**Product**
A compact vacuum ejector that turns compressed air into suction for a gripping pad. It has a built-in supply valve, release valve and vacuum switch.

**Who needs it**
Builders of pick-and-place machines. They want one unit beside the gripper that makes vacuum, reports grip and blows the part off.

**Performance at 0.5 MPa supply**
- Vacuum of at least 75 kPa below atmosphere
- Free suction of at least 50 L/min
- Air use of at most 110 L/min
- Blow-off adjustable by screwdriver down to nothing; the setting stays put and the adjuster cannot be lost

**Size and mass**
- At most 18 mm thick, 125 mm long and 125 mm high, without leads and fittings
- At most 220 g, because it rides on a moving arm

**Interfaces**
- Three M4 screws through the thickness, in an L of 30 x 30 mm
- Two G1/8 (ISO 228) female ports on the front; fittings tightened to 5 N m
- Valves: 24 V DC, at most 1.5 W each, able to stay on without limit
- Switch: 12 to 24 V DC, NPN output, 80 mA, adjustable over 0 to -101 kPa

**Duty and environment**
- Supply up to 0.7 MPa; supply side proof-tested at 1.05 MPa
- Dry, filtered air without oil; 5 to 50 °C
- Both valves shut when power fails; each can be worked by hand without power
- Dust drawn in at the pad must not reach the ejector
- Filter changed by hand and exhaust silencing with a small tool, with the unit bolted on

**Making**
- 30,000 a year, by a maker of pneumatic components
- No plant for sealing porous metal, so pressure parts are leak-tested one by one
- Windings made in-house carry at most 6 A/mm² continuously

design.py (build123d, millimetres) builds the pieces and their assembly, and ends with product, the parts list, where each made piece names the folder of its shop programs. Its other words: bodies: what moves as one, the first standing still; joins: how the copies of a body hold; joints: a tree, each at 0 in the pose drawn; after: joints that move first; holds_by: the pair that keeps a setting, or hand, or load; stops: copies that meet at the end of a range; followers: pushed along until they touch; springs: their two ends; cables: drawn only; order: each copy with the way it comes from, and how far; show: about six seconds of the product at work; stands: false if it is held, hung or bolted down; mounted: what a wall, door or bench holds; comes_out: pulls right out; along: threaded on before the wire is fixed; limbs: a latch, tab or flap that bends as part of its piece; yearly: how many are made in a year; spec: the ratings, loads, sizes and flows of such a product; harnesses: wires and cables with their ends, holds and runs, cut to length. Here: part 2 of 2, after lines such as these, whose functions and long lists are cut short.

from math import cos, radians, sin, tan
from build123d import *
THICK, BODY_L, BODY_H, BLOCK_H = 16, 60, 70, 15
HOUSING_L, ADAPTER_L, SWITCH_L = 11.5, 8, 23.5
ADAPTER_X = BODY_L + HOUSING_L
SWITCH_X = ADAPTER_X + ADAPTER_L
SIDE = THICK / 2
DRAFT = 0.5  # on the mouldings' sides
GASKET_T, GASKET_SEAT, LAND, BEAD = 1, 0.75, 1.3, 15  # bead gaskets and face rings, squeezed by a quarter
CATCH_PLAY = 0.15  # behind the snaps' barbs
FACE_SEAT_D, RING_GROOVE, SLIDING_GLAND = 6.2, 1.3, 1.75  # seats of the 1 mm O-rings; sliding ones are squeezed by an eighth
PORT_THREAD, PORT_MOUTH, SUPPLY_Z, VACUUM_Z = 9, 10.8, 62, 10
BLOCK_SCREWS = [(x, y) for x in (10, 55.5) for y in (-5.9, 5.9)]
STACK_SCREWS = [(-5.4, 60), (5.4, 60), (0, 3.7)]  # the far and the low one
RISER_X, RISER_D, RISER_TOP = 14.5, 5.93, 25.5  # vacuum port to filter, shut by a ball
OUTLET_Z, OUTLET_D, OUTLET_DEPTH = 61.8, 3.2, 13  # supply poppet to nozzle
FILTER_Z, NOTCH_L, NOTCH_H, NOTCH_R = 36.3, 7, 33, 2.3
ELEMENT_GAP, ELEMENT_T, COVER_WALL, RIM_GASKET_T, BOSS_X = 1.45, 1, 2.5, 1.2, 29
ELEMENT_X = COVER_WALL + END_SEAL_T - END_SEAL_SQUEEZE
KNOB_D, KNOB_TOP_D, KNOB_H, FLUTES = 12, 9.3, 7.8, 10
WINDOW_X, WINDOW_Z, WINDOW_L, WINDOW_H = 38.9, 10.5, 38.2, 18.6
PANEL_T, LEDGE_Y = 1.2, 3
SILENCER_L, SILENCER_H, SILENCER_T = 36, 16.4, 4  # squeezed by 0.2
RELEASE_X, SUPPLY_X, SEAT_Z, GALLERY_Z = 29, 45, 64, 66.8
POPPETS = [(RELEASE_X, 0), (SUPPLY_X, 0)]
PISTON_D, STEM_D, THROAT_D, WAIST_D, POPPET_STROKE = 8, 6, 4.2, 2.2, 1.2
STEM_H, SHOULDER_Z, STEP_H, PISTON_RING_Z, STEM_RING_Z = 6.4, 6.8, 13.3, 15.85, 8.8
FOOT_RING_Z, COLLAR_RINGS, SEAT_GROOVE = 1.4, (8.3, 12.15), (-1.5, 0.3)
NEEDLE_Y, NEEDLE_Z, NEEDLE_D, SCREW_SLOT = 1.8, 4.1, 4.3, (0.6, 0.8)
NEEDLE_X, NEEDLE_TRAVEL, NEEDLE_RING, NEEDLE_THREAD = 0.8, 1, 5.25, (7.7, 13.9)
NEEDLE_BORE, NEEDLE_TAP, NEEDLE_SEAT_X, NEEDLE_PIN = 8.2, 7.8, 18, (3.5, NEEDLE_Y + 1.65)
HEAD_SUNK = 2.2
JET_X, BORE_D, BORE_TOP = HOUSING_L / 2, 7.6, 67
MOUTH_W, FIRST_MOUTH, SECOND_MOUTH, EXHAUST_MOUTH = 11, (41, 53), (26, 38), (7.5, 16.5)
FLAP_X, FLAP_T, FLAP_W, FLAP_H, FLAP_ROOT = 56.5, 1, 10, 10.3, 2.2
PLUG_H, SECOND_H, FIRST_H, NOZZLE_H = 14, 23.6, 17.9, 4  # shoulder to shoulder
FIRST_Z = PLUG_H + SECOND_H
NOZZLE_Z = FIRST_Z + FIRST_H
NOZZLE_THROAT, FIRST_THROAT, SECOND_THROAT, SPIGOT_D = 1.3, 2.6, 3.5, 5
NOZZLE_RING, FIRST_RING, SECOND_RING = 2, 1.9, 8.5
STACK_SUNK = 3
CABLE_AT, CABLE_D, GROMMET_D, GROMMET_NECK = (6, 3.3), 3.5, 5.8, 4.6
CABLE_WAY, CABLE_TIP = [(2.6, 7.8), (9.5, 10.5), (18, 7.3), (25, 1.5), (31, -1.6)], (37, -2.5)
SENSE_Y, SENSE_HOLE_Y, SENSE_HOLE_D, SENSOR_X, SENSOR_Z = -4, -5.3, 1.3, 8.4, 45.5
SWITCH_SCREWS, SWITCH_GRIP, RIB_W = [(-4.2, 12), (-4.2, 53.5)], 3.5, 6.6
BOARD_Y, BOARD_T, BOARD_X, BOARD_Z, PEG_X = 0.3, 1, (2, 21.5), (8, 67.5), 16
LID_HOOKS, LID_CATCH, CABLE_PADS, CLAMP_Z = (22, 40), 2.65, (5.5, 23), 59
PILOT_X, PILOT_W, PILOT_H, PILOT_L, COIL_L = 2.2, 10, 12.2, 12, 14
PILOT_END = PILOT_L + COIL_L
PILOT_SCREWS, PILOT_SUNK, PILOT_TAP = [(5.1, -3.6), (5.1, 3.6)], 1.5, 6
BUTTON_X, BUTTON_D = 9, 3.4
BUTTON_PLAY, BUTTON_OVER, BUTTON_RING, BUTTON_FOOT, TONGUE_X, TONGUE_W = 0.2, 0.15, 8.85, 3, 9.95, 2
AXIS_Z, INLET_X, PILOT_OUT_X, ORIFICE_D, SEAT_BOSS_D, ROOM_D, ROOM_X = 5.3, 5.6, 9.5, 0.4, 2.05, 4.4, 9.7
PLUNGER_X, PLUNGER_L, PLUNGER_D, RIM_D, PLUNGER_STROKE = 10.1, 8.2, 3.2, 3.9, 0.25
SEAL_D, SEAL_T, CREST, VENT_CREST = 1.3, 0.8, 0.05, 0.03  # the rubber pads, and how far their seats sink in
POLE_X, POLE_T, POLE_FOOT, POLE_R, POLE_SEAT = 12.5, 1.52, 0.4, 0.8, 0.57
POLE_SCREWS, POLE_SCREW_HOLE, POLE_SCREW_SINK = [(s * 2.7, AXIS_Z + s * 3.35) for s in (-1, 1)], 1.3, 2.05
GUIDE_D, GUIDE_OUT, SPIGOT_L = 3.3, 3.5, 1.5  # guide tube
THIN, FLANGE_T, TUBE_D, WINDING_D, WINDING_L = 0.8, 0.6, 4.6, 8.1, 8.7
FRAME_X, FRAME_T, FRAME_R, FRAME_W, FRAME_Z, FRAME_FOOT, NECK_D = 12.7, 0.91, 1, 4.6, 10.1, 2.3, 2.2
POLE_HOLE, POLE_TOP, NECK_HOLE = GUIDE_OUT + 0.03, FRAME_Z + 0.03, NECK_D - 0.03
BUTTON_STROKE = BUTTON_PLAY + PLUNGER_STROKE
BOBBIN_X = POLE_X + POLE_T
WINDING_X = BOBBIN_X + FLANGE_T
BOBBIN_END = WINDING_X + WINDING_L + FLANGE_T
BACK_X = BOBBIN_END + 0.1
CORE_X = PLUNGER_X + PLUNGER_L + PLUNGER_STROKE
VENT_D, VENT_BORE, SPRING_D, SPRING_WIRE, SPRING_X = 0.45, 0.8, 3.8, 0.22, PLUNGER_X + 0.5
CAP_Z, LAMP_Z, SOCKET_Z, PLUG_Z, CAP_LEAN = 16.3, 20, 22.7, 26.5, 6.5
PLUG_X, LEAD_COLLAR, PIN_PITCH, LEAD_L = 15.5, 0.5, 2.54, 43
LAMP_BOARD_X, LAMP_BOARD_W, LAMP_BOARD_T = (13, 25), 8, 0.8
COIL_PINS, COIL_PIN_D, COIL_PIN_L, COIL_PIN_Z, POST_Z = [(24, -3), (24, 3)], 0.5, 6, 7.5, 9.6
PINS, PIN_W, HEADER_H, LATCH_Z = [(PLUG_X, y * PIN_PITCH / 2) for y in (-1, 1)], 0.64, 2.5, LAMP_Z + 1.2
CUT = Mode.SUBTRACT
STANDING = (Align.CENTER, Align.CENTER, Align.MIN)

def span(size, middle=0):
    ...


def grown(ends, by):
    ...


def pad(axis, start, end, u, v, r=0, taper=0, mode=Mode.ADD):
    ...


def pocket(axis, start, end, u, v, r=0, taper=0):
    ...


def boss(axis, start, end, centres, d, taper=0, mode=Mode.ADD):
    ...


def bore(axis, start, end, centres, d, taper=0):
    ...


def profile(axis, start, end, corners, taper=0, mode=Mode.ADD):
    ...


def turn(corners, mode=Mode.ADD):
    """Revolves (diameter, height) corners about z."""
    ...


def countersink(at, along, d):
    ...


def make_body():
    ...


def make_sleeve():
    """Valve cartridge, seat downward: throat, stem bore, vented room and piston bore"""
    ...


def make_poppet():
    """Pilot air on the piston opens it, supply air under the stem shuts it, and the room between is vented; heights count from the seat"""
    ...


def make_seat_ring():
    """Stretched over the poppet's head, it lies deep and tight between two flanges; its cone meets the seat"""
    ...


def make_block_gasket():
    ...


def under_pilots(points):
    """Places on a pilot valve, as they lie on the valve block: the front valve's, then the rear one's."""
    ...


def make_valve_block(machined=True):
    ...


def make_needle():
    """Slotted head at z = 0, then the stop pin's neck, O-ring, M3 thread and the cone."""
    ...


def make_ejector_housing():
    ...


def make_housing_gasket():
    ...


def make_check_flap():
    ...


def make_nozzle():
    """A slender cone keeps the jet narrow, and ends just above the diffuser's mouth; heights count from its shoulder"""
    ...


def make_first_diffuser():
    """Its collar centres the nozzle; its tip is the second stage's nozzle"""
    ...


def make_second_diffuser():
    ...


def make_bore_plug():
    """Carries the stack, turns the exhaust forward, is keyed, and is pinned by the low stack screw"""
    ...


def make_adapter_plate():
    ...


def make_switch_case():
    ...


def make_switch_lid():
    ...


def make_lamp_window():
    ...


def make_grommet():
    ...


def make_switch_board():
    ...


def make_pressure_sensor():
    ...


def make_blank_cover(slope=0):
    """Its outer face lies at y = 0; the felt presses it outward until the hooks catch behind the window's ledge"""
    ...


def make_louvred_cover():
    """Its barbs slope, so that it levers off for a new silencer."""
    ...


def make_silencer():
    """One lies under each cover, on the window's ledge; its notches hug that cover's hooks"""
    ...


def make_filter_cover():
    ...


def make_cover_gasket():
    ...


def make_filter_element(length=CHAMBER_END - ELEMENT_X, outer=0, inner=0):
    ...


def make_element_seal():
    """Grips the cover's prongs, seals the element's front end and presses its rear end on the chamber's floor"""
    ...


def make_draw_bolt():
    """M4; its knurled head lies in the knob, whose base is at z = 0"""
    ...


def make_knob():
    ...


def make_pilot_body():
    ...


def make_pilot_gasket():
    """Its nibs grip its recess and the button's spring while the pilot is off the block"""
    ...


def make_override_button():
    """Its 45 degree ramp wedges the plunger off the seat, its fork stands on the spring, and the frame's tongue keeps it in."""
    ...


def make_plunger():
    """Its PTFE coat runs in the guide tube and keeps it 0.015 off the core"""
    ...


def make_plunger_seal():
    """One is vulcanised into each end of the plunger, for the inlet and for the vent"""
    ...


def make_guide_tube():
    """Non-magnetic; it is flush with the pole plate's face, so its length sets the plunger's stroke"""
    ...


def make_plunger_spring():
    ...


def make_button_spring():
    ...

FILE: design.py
def make_core():
    """The fixed pole, in the guide tube up to its shoulder; the pilot vents through its crest"""
    spigot, neck, end = GUIDE_D - 0.05, BACK_X - CORE_X, BACK_X + FRAME_T - CORE_X
    with BuildPart() as core:
        turn([(VENT_D, -VENT_CREST), (0.6, -VENT_CREST), (1, 0), (spigot, 0), (spigot, SPIGOT_L), (GUIDE_OUT, SPIGOT_L), (GUIDE_OUT, neck), (NECK_D, neck),
              (NECK_D, end - 0.1), (NECK_D - 0.1, end), (VENT_BORE, end), (VENT_BORE, 1.5), (VENT_D, 1.4)])
    return core.part


def make_pole_plate():
    """Shuts the pilot body and leads the flux into the plunger"""
    with BuildPart() as plate:
        pad("x", POLE_X, BOBBIN_X, span(WINDING_D), (POLE_FOOT, POLE_TOP), POLE_R)
        bore("x", POLE_X, BOBBIN_X, [(0, AXIS_Z)], POLE_HOLE)
        bore("x", POLE_X, BOBBIN_X, POLE_SCREWS, POLE_SCREW_HOLE)
        for y, z in POLE_SCREWS:
            countersink((BOBBIN_X, y, z), (-1, 0, 0), POLE_SCREW_SINK)
    return plate.part


def make_bobbin():
    """The front flange's horns carry the lamp board, the rear one's posts the terminal pins"""
    axis, rear = [(0, AXIS_Z)], BOBBIN_END - FLANGE_T
    with BuildPart() as bobbin:
        boss("x", BOBBIN_X, BOBBIN_END, axis, TUBE_D)
        for x, top in ((BOBBIN_X, PILOT_H), (rear, POST_Z)):
            boss("x", x, x + FLANGE_T, axis, WINDING_D)
            pad("x", x, x + FLANGE_T, span(WINDING_D), (AXIS_Z, top))
        pad("x", BOBBIN_END, BOBBIN_END + 0.9, span(WINDING_D), (AXIS_Z, POST_Z))
        pocket("z", PILOT_H, AXIS_Z + WINDING_D / 2, (0, PILOT_END), span(FRAME_W + 0.1))
        pocket("x", BOBBIN_END, PILOT_END, span(FRAME_W + 0.1), (0, PILOT_H))
        pocket("x", rear, BOBBIN_END, span(0.8), (AXIS_Z + TUBE_D / 2 + 0.05, PILOT_H))  # lets the winding's start out
        bore("z", POST_Z, COIL_PIN_Z, COIL_PINS, COIL_PIN_D - 0.04)
        bore("x", BOBBIN_X, BOBBIN_END, axis, GUIDE_OUT + 0.1)
    return bobbin.part


def make_winding():
    with BuildPart() as winding:
        boss("z", 0, WINDING_L, [(0, 0)], WINDING_D)
        bore("z", 0, WINDING_L, [(0, 0)], TUBE_D)
    return winding.part


def make_coil_frame():
    """Pressed on the core up to its shoulder, it springs onto the pole plate and closes the flux; its tongue reaches into the button"""
    top, back = FRAME_Z + FRAME_T, BACK_X + FRAME_T
    with BuildPart() as frame:
        profile("y", *span(FRAME_W), [(FRAME_X, FRAME_Z), (BACK_X, FRAME_Z), (BACK_X, FRAME_FOOT), (back, FRAME_FOOT), (back, top), (FRAME_X, top)])
        for corner, r in (((BACK_X, 0, FRAME_Z), FRAME_R), ((back, 0, top), FRAME_R + FRAME_T)):
            fillet(frame.edges().sort_by_distance(corner)[0], r)
        pad("x", TONGUE_X, FRAME_X, span(TONGUE_W), (FRAME_Z, top))
        bore("x", BACK_X, back, [(0, AXIS_Z)], NECK_HOLE)
    return frame.part


def make_coil_cover():
    with BuildPart() as cover:
        pad("z", PILOT_H, 0.3, (PILOT_L - 2, PILOT_END), span(PILOT_W), 0, DRAFT)
        pocket("z", PILOT_H, 0.3 + THIN, (PILOT_L - 3, PILOT_END - THIN), span(PILOT_W - 2 * THIN), 0, DRAFT)
        pocket("x", PILOT_L, 0, span(THICK), (0, PILOT_H))
        pocket("z", 0, 2, (0, BOBBIN_X + 0.1), span(PILOT_W - 2 * THIN - 0.2))  # for the feet of body and pole plate
        bore("z", 0, 2, [(PILOT_END - 1.7, 0)], 1.2)  # vent
    return cover.part


def plug_outline(margin):
    """Two cut corners let the plug in one way only"""
    (front, back), side = span(3.8 + 2 * margin, PLUG_X + 0.1), 3.2 + margin
    return [(back, -side), (back, side), (front + 1, side), (front, side - 1), (front, 1 - side), (front + 1, -side)]


def make_coil_cap():
    whole, board = (PILOT_L, PILOT_END), PILOT_H + LAMP_BOARD_T
    with BuildPart() as cap:
        pad("z", PILOT_H, CAP_Z, whole, span(PILOT_W), 0, DRAFT)
        profile("y", -SIDE, SIDE, [(PILOT_END, PILOT_H), (PILOT_END, CAP_Z), (PILOT_END - 0.6, CAP_Z)], 0, CUT)
        pad("z", CAP_Z, LAMP_Z, (PILOT_L + 0.1, 22.3), span(PILOT_W - 0.2), 0, CAP_LEAN)
        pad("z", CAP_Z, SOCKET_Z, (PILOT_L + 0.1, 19), span(PILOT_W - 0.2), 0, CAP_LEAN)
        pocket("z", PILOT_H, board, grown(LAMP_BOARD_X, 0.1), span(LAMP_BOARD_W + 0.2))
        pocket("z", board, CAP_Z - 0.9, (PILOT_L + 1.4, PILOT_END - 1.4), span(7.4))
        pocket("z", CAP_Z - 0.9, LAMP_Z - 0.9, (18.4, 21.1), span(7.2), 0, 1)
        profile("z", SOCKET_Z, CAP_Z - 0.9, plug_outline(0.1), DRAFT, CUT)
        pocket("x", 17, 19, span(3.4), (LAMP_Z + 0.1, LATCH_Z + CATCH_PLAY))  # for the plug's latch
    return cap.part


def make_lamp_board():
    with BuildPart() as board:
        pad("z", 0, LAMP_BOARD_T, LAMP_BOARD_X, span(LAMP_BOARD_W))
        bore("z", 0, LAMP_BOARD_T, PINS, 1)
        bore("z", 0, LAMP_BOARD_T, COIL_PINS, COIL_PIN_D + 0.2)
    return board.part


def make_pin_header():
    with BuildPart() as header:
        pad("z", 0, HEADER_H, span(PIN_PITCH, PLUG_X), span(2 * PIN_PITCH))
        for x, y in PINS:
            pad("z", -LAMP_BOARD_T - 0.3, HEADER_H + 6, span(PIN_W, x), span(PIN_W, y))
    return header.part


def make_plug():
    foot = PILOT_H + LAMP_BOARD_T + HEADER_H
    with BuildPart() as plug:
        profile("z", SOCKET_Z, foot, plug_outline(0), DRAFT)
        pad("z", SOCKET_Z, PLUG_Z, span(5.6, PLUG_X + 0.1), span(7.2))
        pad("z", PLUG_Z, PLUG_Z + LEAD_COLLAR, span(2.6, PLUG_X), span(5.2))
        pad("z", LAMP_Z + 0.2, PLUG_Z, (18.7, 19.5), span(5))  # latch
        pad("z", PLUG_Z - 1.5, PLUG_Z, (18.4, 18.7), span(5))
        profile("y", *span(3), [(18.7, LAMP_Z + 0.2), (18.7, LATCH_Z), (18, LATCH_Z)])  # its barb
        for x, y in PINS:
            pocket("z", foot, foot + 7, span(PIN_W, x), span(PIN_W, y))
    return plug.part


def make_o_ring(inside, cord):
    with BuildPart() as ring:
        Torus((inside + cord) / 2, cord / 2)
    return ring.part


def make_screw(d, length, head_d, head_h):
    """Pan head with a cross recess."""
    with BuildPart() as screw:
        turn([(0, -length), (0.75 * d, -length), (d, d / 8 - length), (d, 0), (head_d, 0), (head_d, head_h), (0, head_h)])
        fillet(screw.faces().sort_by(Axis.Z)[-1].edges(), head_h / 2)
        for u, v in ((head_d / 2, head_d / 7), (head_d / 7, head_d / 2)):
            pocket("z", head_h, head_h / 3, span(u), span(v))
    return screw.part


def make_pole_screw():
    """Countersunk, with a cross recess"""
    with BuildPart() as screw:
        turn([(0, -4), (0.9, -4), (1.2, -3.7), (1.2, -0.425), (2, -0.025), (0, -0.025)])
        for u, v in ((1.1, 0.3), (0.3, 1.1)):
            pocket("z", 0, -0.4, span(u), span(v))
    return screw.part


def make_pin(d, length):
    with BuildPart() as pin:
        Cylinder(d / 2, length, align=STANDING)
    return pin.part


def make_ball():
    with BuildPart() as ball:
        Sphere(3)
    return ball.part


if __name__ == "__main__":
    REARWARD, FORWARD, HALF_TURN = Rot(0, 90, 0), Rot(0, -90, 0), Rot(0, 0, 180)
    block, switch = Pos(0, 0, BODY_H), Pos(SWITCH_X, 0, 0)
    seats = [Pos(x, y, SEAT_Z) for x, y in POPPETS]
    needle = block * Pos(NEEDLE_X, NEEDLE_Y, NEEDLE_Z) * REARWARD
    nozzle, first, second = (Pos(BODY_L + JET_X, 0, z) for z in (NOZZLE_Z, FIRST_Z, PLUG_H))
    knob = Pos(0, 0, FILTER_Z) * FORWARD
    windows = [Pos(WINDOW_X, -SIDE, WINDOW_Z), Pos(WINDOW_X, SIDE, WINDOW_Z) * HALF_TURN]
    sensor = switch * Pos(SENSOR_X, BOARD_Y, SENSOR_Z) * Rot(90, 0, 0)
    pilots = [Pos(PILOT_X, 0, BODY_H + BLOCK_H), Pos(BODY_L - PILOT_X, 0, BODY_H + BLOCK_H) * HALF_TURN]
    faces = [(BODY_L + GASKET_SEAT / 2, 0, OUTLET_Z)] + [(x, SENSE_Y, SENSOR_Z) for x in grown((ADAPTER_X, SWITCH_X), -GASKET_SEAT / 2)]

    def in_pilots(piece, *places):
        return [p * place * piece for p in pilots for place in places or [Pos()]]

    def on_axis(x):
        return Pos(x, 0, AXIS_Z) * REARWARD

    assembly = Compound(children=[
        make_body(),  # Body-1
        Pos(RISER_X, 0, 3.1) * make_ball(),  # Sealing ball-1
        *[p * make_sleeve() for p in seats],  # Sleeve
        *[p * Pos(0, 0, FOOT_RING_Z) * make_o_ring(6.5, 1) for p in seats],  # Sleeve ring
        *[p * Pos(0, 0, z) * make_o_ring(8, 1) for p in seats for z in COLLAR_RINGS],  # Collar ring
        *[p * make_poppet() for p in seats],  # Poppet
        *[p * Pos(0, 0, PISTON_RING_Z) * make_o_ring(6, 1) for p in seats],  # Piston ring
        *[p * Pos(0, 0, STEM_RING_Z) * make_o_ring(4, 1) for p in seats],  # Stem ring
        *[p * make_seat_ring() for p in seats],  # Seat ring
        block * make_block_gasket(),  # Block gasket-1
        block * make_valve_block(),  # Valve block-1
        needle * make_needle(),  # Release needle-1
        needle * Pos(0, 0, NEEDLE_RING) * make_o_ring(2.5, 1),  # Needle ring-1
        block * Pos(*NEEDLE_PIN, 0) * make_pin(1, 8),  # Needle stop pin-1
        *[block * Pos(x, y, BLOCK_H - HEAD_SUNK) * make_screw(2, 16, 4, 1.6) for x, y in BLOCK_SCREWS],  # Block screw
        Pos(FLAP_X, 0, SECOND_MOUTH[0] + 0.3) * make_check_flap(),  # Check flap-1
        Pos(BODY_L, 0, 0) * make_housing_gasket(),  # Housing gasket-1
        Pos(BODY_L, 0, 0) * make_ejector_housing(),  # Ejector housing-1
        nozzle * make_nozzle(),  # Nozzle-1
        first * make_first_diffuser(),  # First diffuser-1
        second * make_second_diffuser(),  # Second diffuser-1
        *[p * Pos(0, 0, z) * make_o_ring(5, 1) for p, z in ((nozzle, NOZZLE_RING), (first, FIRST_RING))],  # Stage ring
        second * Pos(0, 0, SECOND_RING) * make_o_ring(5.5, 1),  # Exhaust ring-1
        Pos(BODY_L + JET_X, 0, 0) * make_bore_plug(),  # Bore plug-1
        *[Pos(p) * REARWARD * make_o_ring(4, 1) for p in faces],  # Face ring
        Pos(ADAPTER_X, 0, 0) * make_adapter_plate(),  # Adapter plate-1
        *[Pos(SWITCH_X - STACK_SUNK, y, z) * REARWARD * make_screw(2.5, 22, 5, 2.1) for y, z in STACK_SCREWS],  # Stack screw
        switch * make_switch_case(),  # Switch case-1
        switch * make_switch_lid(),  # Switch lid-1
        switch * Pos(SWITCH_L, 0, BODY_H) * make_lamp_window(),  # Lamp window-1
        switch * Pos(*CABLE_AT, BODY_H) * make_grommet(),  # Grommet-1
        switch * Pos(0, BOARD_Y + BOARD_T, 0) * Rot(90, 0, 0) * make_switch_board(),  # Switch board-1
        sensor * make_pressure_sensor(),  # Pressure sensor-1
        sensor * Pos(0, 0, 3.9) * make_o_ring(3, 1),  # Sensor ring-1
        *[switch * Pos(SWITCH_GRIP, y, z) * REARWARD * make_screw(2.2, 9.5, 4.2, 1.8) for y, z in SWITCH_SCREWS],  # Switch screw
        *[p * Pos(0, PANEL_T + SILENCER_T, 0) * Rot(90, 0, 0) * make_silencer() for p in windows],  # Silencer
        windows[0] * make_louvred_cover(),  # Louvred cover-1
        windows[1] * make_blank_cover(),  # Blank cover-1
        Pos(ELEMENT_X, 0, FILTER_Z) * make_filter_element(),  # Filter element-1
        Pos(COVER_WALL, 0, FILTER_Z) * make_element_seal(),  # Element seal-1
        Pos(0, 0, FILTER_Z) * make_filter_cover(),  # Filter cover-1
        Pos(NOTCH_L - 1, 0, FILTER_Z) * make_cover_gasket(),  # Cover gasket-1
        knob * Pos(0, 0, -RING_GROOVE / 2) * make_o_ring(4, 1),  # Bolt ring-1
        knob * make_draw_bolt(),  # Draw bolt-1
        knob * make_knob(),  # Knob-1
        *in_pilots(make_pilot_body()),  # Pilot body
        *in_pilots(make_pilot_gasket()),  # Pilot gasket
        *in_pilots(make_override_button(), Pos(BUTTON_X, 0, 0)),  # Override button
        *in_pilots(make_o_ring(1.6, 1), Pos(BUTTON_X, 0, BUTTON_RING)),  # Button ring
        *in_pilots(make_button_spring(), Pos(BUTTON_X, 0, 0)),  # Button spring
        *in_pilots(make_plunger(), on_axis(PLUNGER_X)),  # Plunger
        *in_pilots(make_plunger_seal(), on_axis(PLUNGER_X), on_axis(PLUNGER_X + PLUNGER_L - SEAL_T)),  # Plunger seal
        *in_pilots(make_plunger_spring(), on_axis(SPRING_X)),  # Plunger spring
        *in_pilots(make_o_ring(4.5, 0.8), on_axis(POLE_X - POLE_SEAT / 2)),  # Pole ring
        *in_pilots(make_pole_plate()),  # Pole plate
        *in_pilots(make_guide_tube(), on_axis(POLE_X)),  # Guide tube
        *in_pilots(make_pole_screw(), *[Pos(BOBBIN_X, y, z) * REARWARD for y, z in POLE_SCREWS]),  # Pole screw
        *in_pilots(make_bobbin()),  # Bobbin
        *in_pilots(make_pin(COIL_PIN_D, COIL_PIN_L), *[Pos(x, y, COIL_PIN_Z) for x, y in COIL_PINS]),  # Coil pin
        *in_pilots(make_winding(), on_axis(WINDING_X)),  # Winding
        *in_pilots(make_core(), on_axis(CORE_X)),  # Core
        *in_pilots(make_coil_frame()),  # Coil frame
        *in_pilots(make_coil_cover()),  # Coil cover
        *in_pilots(make_lamp_board(), Pos(0, 0, PILOT_H)),  # Lamp board
        *in_pilots(make_pin_header(), Pos(0, 0, PILOT_H + LAMP_BOARD_T)),  # Pin header
        *in_pilots(make_coil_cap()),  # Coil cap
        *in_pilots(make_plug()),  # Plug
        *[p * Pos(x, y, PILOT_H - PILOT_SUNK) * make_screw(1.6, 16, 3.2, 1.3) for p in pilots for x, y in PILOT_SCREWS],  # Pilot screw
    ])


def made(folder, material, finish, **more):
    return {"folder": folder, "material": material, "finish": finish, **more}


def both(*names):
    return [f"{name}-{n}" for name in names for n in (1, 2)]


def two(name, n):
    """Both copies of a piece in valve n."""
    return [f"{name}-{2 * n - 1}", f"{name}-{2 * n}"]


def copies(name, count):
    return [f"{name}-{n + 1}" for n in range(count)]


UP, DOWN, FRONT, REAR, NEAR, FAR = (0, 0, 1), (0, 0, -1), (-1, 0, 0), (1, 0, 0), (0, -1, 0), (0, 1, 0)
VALVES, POLES, COIL_AMPS = {1: "release", 2: "supply"}, [("+24V", "red"), ("GND", "black")], 0.04
CORES = [("1", "+24V", "brown"), ("2", "GND", "blue"), ("3", "OUT", "black")]
LIGHT, DARK, TAUPE, COIL_GREEN, RUBBER = "#d6ced1", "#3c3a3b plastic", "#928584 plastic", "#222b25 plastic", "black rubber"


def at_pilot(n, x, y, z):
    return (*under_pilots([(x, y)])[n - 1], BODY_H + BLOCK_H + z)


def put(*names, way=None, travel=30, **more):
    return {"put": list(names), **({"from": way, "travel": travel} if way else {}), **more}


def pilot_steps(n):
    inward, outward = (REAR, FRONT) if n == 1 else (FRONT, REAR)
    inlet_seal, vent_seal = two("Plunger seal", n)
    return [
        {"group": f"pole {n}", "steps": [put(f"Pole plate-{n}"), put(f"Guide tube-{n}", way=inward), put(f"Core-{n}", way=inward)]},
        pair(f"button {n}", f"Override button-{n}", f"Button ring-{n}", DOWN),
        # The seals are moulded in the plunger, not pushed into it
        {"group": f"plunger {n}", "steps": [put(f"Plunger-{n}"), put(inlet_seal, way=outward), put(vent_seal, way=inward), put(f"Plunger spring-{n}", way=inward)]},
        pair(f"armature {n}", f"@pole {n}", f"@plunger {n}", outward),
        {"group": f"bobbin {n}", "steps": [put(f"Bobbin-{n}"), put(*two("Coil pin", n), way=UP), put(f"Winding-{n}", in_place="wound")]},
        pair(f"lamp {n}", f"Lamp board-{n}", f"Pin header-{n}", UP),
        {"group": f"pilot {n}", "steps": [
            put(f"Pilot body-{n}"), put(f"@button {n}", way=UP), put(f"Pole ring-{n}", way=inward), put(f"@armature {n}", way=inward),
            put(*two("Pole screw", n), way=inward), put(f"@bobbin {n}", way=inward), put(f"Coil frame-{n}", way=inward),
            put(f"Coil cover-{n}", way=inward), put(f"@lamp {n}", way=UP), put(f"Coil cap-{n}", way=UP),
            put(f"Button spring-{n}", way=DOWN), put(f"Pilot gasket-{n}", way=DOWN)]},
        put(f"@pilot {n}", way=UP), put(*two("Pilot screw", n), way=UP), put(f"Plug-{n}", way=UP)]


def valve_steps(n):
    low, high = two("Collar ring", n)
    return [{"group": f"poppet {n}", "steps": [put(f"Poppet-{n}"), put(f"Piston ring-{n}", way=UP), put(f"Stem ring-{n}", way=DOWN)]},
            {"group": f"cartridge {n}", "steps": [
                put(f"Sleeve-{n}"), put(low, way=DOWN), put(high, way=UP), put(f"Sleeve ring-{n}", way=DOWN),
                put(f"@poppet {n}", way=UP), put(f"Seat ring-{n}", way=DOWN)]},
            put(f"@cartridge {n}", way=UP)]


def pair(group, first, second, way):
    return {"group": group, "steps": [put(first), put(second, way=way)]}


def valve_wiring(n):
    """The winding's two ends are wrapped on the bobbin's pins and soldered; the plug's leads stand straight up."""
    row, outward, plug = *((FAR, FRONT) if n == 1 else (NEAR, REAR)), PLUG_Z + LEAD_COLLAR
    coil_z = AXIS_Z + (WINDING_D ** 2 / 4 - COIL_PINS[0][1] ** 2) ** 0.5
    return [{"name": f"{VALVES[n]} coil {net}", "after": f"Winding-{n}",
             "ends": {"coil": {"on": f"Winding-{n}", "by": "lead", "at": at_pilot(n, x - 6, y, coil_z), "out": UP},
                      "pin": {"on": pin, "by": "solder", "at": at_pilot(n, x - COIL_PIN_D / 2, y, POST_Z + 1.3), "out": outward}},
             "runs": [["coil", 6.8, "pin"]], "wires": [[net, "coil.1", "pin.1", f"AWG32 {colour}", COIL_AMPS]]}
            for pin, (x, y), (net, colour) in zip(two("Coil pin", n), COIL_PINS, (("COIL", "red"), ("LOW", "black")))] + [
           {"name": f"{VALVES[n]} leads", "after": f"Plug-{n}",  # a latched valve plug with contacts of the Dupont kind
            "ends": {"plug": {"on": f"Lamp board-{n}", "drawn": f"Plug-{n}", "by": "Dupont 2", "at": at_pilot(n, PLUG_X, 0, plug), "out": UP, "row": row},
                     "tips": {"by": "open", "at": at_pilot(n, PLUG_X, 0, plug + LEAD_L), "out": DOWN, "row": row, "pitch": PIN_PITCH}},
            "runs": [["plug", LEAD_L - 1, "tips"]],
            "wires": [[net, f"plug.{pin}", f"tips.{pin}", f"AWG22 {colour}", COIL_AMPS] for pin, (net, colour) in enumerate(POLES, 1)]}]


def on_cable(x, z):
    return SWITCH_X + CABLE_AT[0] + x, CABLE_AT[1], BODY_H + z


def o_ring(size):
    return {"bought": f"ORING {size}", "material": "rubber NBR"}


product = {
    "name": "Two-stage vacuum ejector with valves and switch",
    "yearly": 30000,
    "pieces": {
        "Body": made("body", "aluminium A380", LIGHT + " paint"),
        "Sleeve": made("sleeve", "brass C360", "brass"),
        "Poppet": made("poppet", "brass C360", "brass"),
        "Seat ring": made("seat_ring", "rubber NBR", RUBBER),
        "Block gasket": made("block_gasket", "rubber NBR", RUBBER),
        "Valve block": made("valve_block", "PBT-GF30", DARK),
        "Release needle": made("release_needle", "brass C360", "nickel"),
        "Check flap": made("check_flap", "rubber NBR", RUBBER),
        "Housing gasket": made("housing_gasket", "rubber NBR", RUBBER),
        "Ejector housing": made("ejector_housing", "PBT-GF30", TAUPE),
        "Nozzle": made("nozzle", "aluminium 6061-T6", "aluminium"),
        "First diffuser": made("first_diffuser", "aluminium 6061-T6", "aluminium"),
        "Second diffuser": made("second_diffuser", "aluminium 6061-T6", "aluminium"),
        "Bore plug": made("bore_plug", "PBT-GF30", TAUPE),
        "Adapter plate": made("adapter_plate", "PBT-GF30", TAUPE),
        "Switch case": made("switch_case", "PC-ABS", DARK),
        "Switch lid": made("switch_lid", "PC-ABS", DARK),
        "Lamp window": made("lamp_window", "PC", "#3c3a3b translucent plastic"),
        "Grommet": made("grommet", "rubber NBR", "#555555 rubber"),
        "Switch board": made("switch_board", "FR4", "green"),
        "Silencer": made("silencer", "felt", "white felt"),
        "Louvred cover": made("louvred_cover", "ABS", LIGHT + " plastic"),
        "Blank cover": made("blank_cover", "ABS", LIGHT + " plastic"),
        "Filter cover": made("filter_cover", "PC", "#e6d5d3 plastic"),
        "Cover gasket": made("cover_gasket", "rubber NBR", RUBBER),
        "Element seal": made("element_seal", "rubber NBR", RUBBER),
        "Draw bolt": made("draw_bolt", "cold-heading steel C10C", "zinc steel"),
        "Knob": made("knob", "PA6-GF30", DARK),
        "Pilot body": made("pilot_body", "PA6-GF30", "#7f7c7e plastic"),
        "Pilot gasket": made("pilot_gasket", "rubber NBR", RUBBER),
        "Override button": made("override_button", "PA6", "#e07a10 plastic"),
        "Button spring": made("button_spring", "stainless steel 304", "stainless steel"),
        "Plunger": made("plunger", "stainless steel 430", "stainless steel"),
        "Plunger seal": made("plunger_seal", "rubber NBR", RUBBER),
        "Plunger spring": made("plunger_spring", "stainless steel 304", "stainless steel"),
        "Bobbin": made("bobbin", "PA6", "white plastic"),
        "Winding": made("winding", "copper winding", "copper"),
        "Core": made("core", "stainless steel 430", "stainless steel"),
        "Pole plate": made("pole_plate", "stainless steel 430", "stainless steel"),
        "Guide tube": made("guide_tube", "stainless steel 304", "stainless steel"),
        "Coil frame": made("coil_frame", "stainless steel 430", "stainless steel"),
        "Coil cover": made("coil_cover", "PA6-GF30", COIL_GREEN),
        "Coil cap": made("coil_cap", "PA6", "#222b25 translucent plastic"),
        "Lamp board": made("lamp_board", "FR4", "green"),
        "Pin header": {"bought": "pin header 1x2, 2.54 pitch, short tails", "finish": "black plastic", "grams": 0.1},
        "Coil pin": {"bought": "tinned terminal pin 0.5 x 6", "material": "phosphor bronze", "finish": "tin", "grams": 0.01},
        "Plug": {"bought": "2-pole valve plug with crimp contacts, 2.54 pitch", "material": "PA6", "finish": COIL_GREEN},
        "Pressure sensor": {"bought": "silicon gauge pressure sensor, 0 to -101 kPa, 5 V, amplified", "finish": "black plastic", "grams": 0.4},
        "Filter element": {"bought": "porous sintered PP filter element, 30 micron", "material": "PP", "finish": "white plastic", "grams": 1.4},
        "Sealing ball": {"bought": "BALL 6"},
        "Needle stop pin": {"bought": "ISO2338 1x8"},
        "Block screw": {"bought": "ISO7045 M2x16"},
        "Stack screw": {"bought": "ISO7045 M2.5x22"},
        "Pilot screw": {"bought": "ISO7045 M1.6x16"},
        "Switch screw": {"bought": "TAPPING 2.2x9.5"},
        "Pole screw": {"bought": "countersunk thread-forming micro screw 1.2 x 4, head 2", "material": "stainless steel 304", "finish": "stainless steel", "grams": 0.04,
                       "threads": [{"male": True, "d": 1.2, "pitch": -0.25, "from": [0, 0, -0.5], "to": [0, 0, -4]}]},
        "Sleeve ring": o_ring("6.5x1"), "Collar ring": o_ring("8x1"), "Piston ring": o_ring("6x1"), "Stem ring": o_ring("4x1"), "Needle ring": o_ring("2.5x1"),
        "Stage ring": o_ring("5x1"), "Exhaust ring": o_ring("5.5x1"), "Face ring": o_ring("4x1"), "Sensor ring": o_ring("3x1"),
        "Bolt ring": o_ring("4x1"), "Button ring": o_ring("1.6x1"), "Pole ring": o_ring("4.5x0.8"),
    },
    "bodies": {
        "frame": [],
        "needle": ["Release needle-1", "Needle ring-1"],
        "knob": ["Knob-1", "Draw bolt-1"],
        **{f"{v} poppet": [f"Poppet-{n}", f"Piston ring-{n}", f"Stem ring-{n}", f"Seat ring-{n}"] for n, v in VALVES.items()},
        **{f"{v} plunger": [f"Plunger-{n}", *two("Plunger seal", n)] for n, v in VALVES.items()},
        **{f"{v} button": [f"Override button-{n}", f"Button ring-{n}"] for n, v in VALVES.items()},
    },

    "joins": [  # the furnace that brazes also anneals pole plate and core; the ultrasonic welds of cover and cap bear no air, and have no ridge
        ["Sealing ball-1", "Body-1", "press"], ["Knob-1", "Draw bolt-1", "overmould"],
        ["Louvred cover-1", "Body-1", "snap"], ["Blank cover-1", "Body-1", "snap"], ["Switch lid-1", "Switch case-1", "snap"],
        ["Lamp window-1", "Switch case-1", "glue"], ["Pressure sensor-1", "Switch board-1", "solder"],
        *[[f"{a}-{n}", f"{b}-{n}", how] for n in VALVES for a, b, how in (
            ("Winding", "Bobbin", "linked"), ("Guide tube", "Pole plate", "braze"), ("Core", "Guide tube", "braze"), ("Core", "Coil frame", "press"),
            ("Coil cover", "Pilot body", "weld"), ("Coil cap", "Coil cover", "weld"), ("Pin header", "Lamp board", "solder"), ("Plug", "Coil cap", "snap"))],
        *[[copy, f"{b}-{n}", how] for n in VALVES for a, b, how in (
            ("Plunger seal", "Plunger", "overmould"), ("Coil pin", "Bobbin", "press"), ("Coil pin", "Lamp board", "solder")) for copy in two(a, n)],
    ],
    "joints": [
        {"name": "needle", "type": "screw", "on": "frame", "moves": "needle", "at": (0, NEEDLE_Y, BODY_H + NEEDLE_Z), "axis": REAR, "pitch": 0.5,
         "range": span(720 * NEEDLE_TRAVEL), "holds_by": ["Needle ring-1", "Valve block-1"]},
        {"name": "knob", "type": "screw", "on": "frame", "moves": "knob", "at": (0, 0, FILTER_Z), "axis": FRONT, "pitch": 0.7, "range": [0, 3780], "comes_out": True},
        *[joint for n, v in VALVES.items() for joint in (
            {"name": f"{v} poppet", "type": "slide", "on": "frame", "moves": f"{v} poppet", "at": (*POPPETS[n - 1], SEAT_Z), "axis": DOWN,
             "range": [0, POPPET_STROKE], "holds_by": "load"},
            {"name": f"{v} plunger", "type": "slide", "on": "frame", "moves": f"{v} plunger", "at": at_pilot(n, PLUNGER_X, 0, AXIS_Z),
             "axis": REAR if n == 1 else FRONT, "range": [0, PLUNGER_STROKE]},
            {"name": f"{v} button", "type": "slide", "on": "frame", "moves": f"{v} button", "at": at_pilot(n, BUTTON_X, 0, PILOT_H), "axis": DOWN,
             "range": [0, BUTTON_STROKE]})],
    ],
    "limbs": [{"name": "flap", "of": "Check flap-1", "box": [(-1, -FLAP_W, FLAP_ROOT + 0.3), (2, FLAP_W, FLAP_H + 1)],
               "at": (FLAP_X + FLAP_T / 2, 0, SECOND_MOUTH[0] + FLAP_ROOT + 0.6), "axis": FAR, "range": [0, 20]}],
    "stops": [{"joint": "needle", "at": -360 * NEEDLE_TRAVEL, "between": ["Release needle-1", "Needle stop pin-1"]},
              {"joint": "needle", "at": 360 * NEEDLE_TRAVEL, "between": ["Release needle-1", "Valve block-1"]},
              *[{"joint": f"{v} {joint}", "at": at, "between": [f"{a}-{n}", f"{b}-{n}"]} for n, v in VALVES.items() for joint, at, a, b in (
                  ("poppet", 0, "Seat ring", "Sleeve"), ("poppet", POPPET_STROKE, "Poppet", "Sleeve"),
                  ("plunger", PLUNGER_STROKE, "Plunger", "Core"),
                  ("button", 0, "Override button", "Coil frame"), ("button", BUTTON_STROKE, "Override button", "Plunger"))],
              *[{"joint": f"{v} plunger", "at": 0, "between": [two("Plunger seal", n)[0], f"Pilot body-{n}"]} for n, v in VALVES.items()]],
    # At the end of the button's stroke the plunger lies on the core; a harder push lands the button on the frame's tongue
    "followers": [{"joint": f"{v} plunger", "between": [f"Plunger-{n}", f"Override button-{n}"], "toward": -1} for n, v in VALVES.items()],
    "springs": [{"copy": f"{spring}-{n}", "from": [f"{v} {body}", at_pilot(n, *start)], "to": ["frame", at_pilot(n, *end)]}
                for n, v in VALVES.items() for spring, body, start, end in (
                    ("Plunger spring", "plunger", (SPRING_X, 0, AXIS_Z), (POLE_X, 0, AXIS_Z)),
                    ("Button spring", "button", (BUTTON_X, 0, BUTTON_FOOT), (BUTTON_X, 0, 0)))],
    "order": [
        put("Body-1"), put("Sealing ball-1", way=DOWN), *valve_steps(1), *valve_steps(2), put("Block gasket-1", way=UP),
        pair("needle", "Release needle-1", "Needle ring-1", REAR),
        {"group": "block", "steps": [put("Valve block-1"), put("@needle", way=FRONT), put("Needle stop pin-1", way=DOWN)]},
        put("@block", way=UP), put(*copies("Block screw", 4), way=UP),
        pair("nozzle", "Nozzle-1", "Stage ring-1", UP), pair("first stage", "First diffuser-1", "Stage ring-2", DOWN),
        pair("second stage", "Second diffuser-1", "Exhaust ring-1", DOWN),
        {"group": "ejector", "steps": [
            put("Ejector housing-1"), put("@nozzle", way=DOWN, travel=70), put("@first stage", way=DOWN, travel=70), put("@second stage", way=DOWN, travel=50),
            put("Bore plug-1", way=DOWN), put("Housing gasket-1", "Face ring-1", way=FRONT)]},
        put("Check flap-1", way=REAR), put("@ejector", way=REAR), pair("adapter", "Adapter plate-1", "Face ring-2", FRONT), put("@adapter", way=REAR),
        put(*copies("Stack screw", 3), way=REAR), put("Face ring-3", way=REAR),
        {"group": "board", "steps": [put("Switch board-1"), put("Pressure sensor-1", way=NEAR), put("Sensor ring-1", way=NEAR)]},
        {"group": "switch", "steps": [put("Switch case-1"), put("Lamp window-1", way=UP), put("@board", way=FAR), put("Grommet-1", way=UP), put("Switch lid-1", way=FAR)]},
        put("@switch", way=REAR), put(*both("Switch screw"), way=REAR, travel=40),
        put("Silencer-2", way=FAR), put("Blank cover-1", way=FAR), put("Silencer-1", way=NEAR), put("Louvred cover-1", way=NEAR),
        put("Filter element-1", way=FRONT, travel=50),
        {"group": "cover", "steps": [put("Filter cover-1"), put("Cover gasket-1", "Element seal-1", way=REAR), put("Bolt ring-1", way=FRONT)]},
        put("@cover", way=FRONT),
        pair("knob", "Draw bolt-1", "Knob-1", FRONT), put("@knob", way=FRONT, travel=45),  # the knob is moulded on the bolt
        *pilot_steps(1), *pilot_steps(2),
    ],
    "show": [
        {"move": {"supply button": BUTTON_STROKE, "supply poppet": POPPET_STROKE, "flap": 20}, "seconds": 0.7},
        {"move": {"flap": 0}, "seconds": 0.6}, {"light": True, "seconds": 1},
        {"move": {"supply button": 0, "supply poppet": 0}, "seconds": 0.4},
        {"move": {"release button": BUTTON_STROKE, "release poppet": POPPET_STROKE}, "light": False, "seconds": 0.5},
        {"move": {"needle": -360}, "seconds": 0.8}, {"move": {"release button": 0, "release poppet": 0}, "seconds": 0.4},
        {"move": {"knob": 1800}, "seconds": 1}, {"move": {"knob": 0}, "seconds": 1},
    ],
    "harnesses": [
        *valve_wiring(1), *valve_wiring(2),
        {"name": "Switch cable", "after": "Grommet-1",
         "ends": {"pads": {"board": "Switch board-1", "ref": "J1", "out": FAR}, "jacket": {"by": "strip", "at": on_cable(0, -20), "along": DOWN},
                  "tip": {"by": "open", "at": on_cable(*CABLE_TIP), "out": (-1, 0, 0.15)}},
         "holds": {"relief": {"by": "Switch lid-1", "after": "Switch lid-1", "at": on_cable(0, CLAMP_Z - BODY_H), "along": UP},
                   "grommet": {"by": "Grommet-1", "at": on_cable(0, -1), "along": UP}},
         "runs": [["pads", 32, "jacket", 8, "relief", 10, "grommet", 47, *[on_cable(x, z) for x, z in CABLE_WAY], "tip"]],
         "cables": [{"kind": "3x0.14 cable", "d": CABLE_D, "from": "jacket", "to": "tip", "cores": [[net, pin, pin, colour, 0.1] for pin, net, colour in CORES]}],
         "wires": [[net, f"pads.{pin}", f"jacket.{pin}", f"0.14 mm2 {colour}", 0.1] for pin, net, colour in CORES]}],
    "spec": {
        "mates": [["Body-1", "G1/8 port", (0, 0, z), FRONT] for z in (SUPPLY_Z, VACUUM_Z)],
        "size": [SWITCH_X + SWITCH_L + KNOB_H, THICK, BODY_H + BLOCK_H + PLUG_Z + LEAD_COLLAR], "grams": 195,
        "volts": 24, "watts": 2.3,  # while both coils pull in; 1 W while they hold
        "loads": [{"in": copy, "bar": 7} for copy in ("Body-1", "Valve block-1", "Ejector housing-1")],
        "flows": [
            {"of": "air", "bar": 7, "in": (2, 0, SUPPLY_Z), "out": (WINDOW_X, 0, WINDOW_Z), "open": {"supply poppet": POPPET_STROKE},
             "shut": {"supply poppet": 0}, "bore": NOZZLE_THROAT},
            {"of": "air", "bar": 7, "in": (2, 0, SUPPLY_Z), "out": (2, 0, VACUUM_Z), "open": {"release poppet": POPPET_STROKE, "needle": -360},
             "shut": {"release poppet": 0}, "bore": 1},
            {"of": "air", "bar": -0.84, "in": (2, 0, VACUUM_Z), "out": (WINDOW_X, 0, WINDOW_Z), "bore": FIRST_THROAT}],
        "work": [{"drive": f"{v} button", "by": "finger", "out": f"{v} plunger", "travel": PLUNGER_STROKE}
                 for v in VALVES.values()],  # the overrides; in service the coils move the plungers
    },
    "stands": False,
    "mounted": ["Body-1"],
}
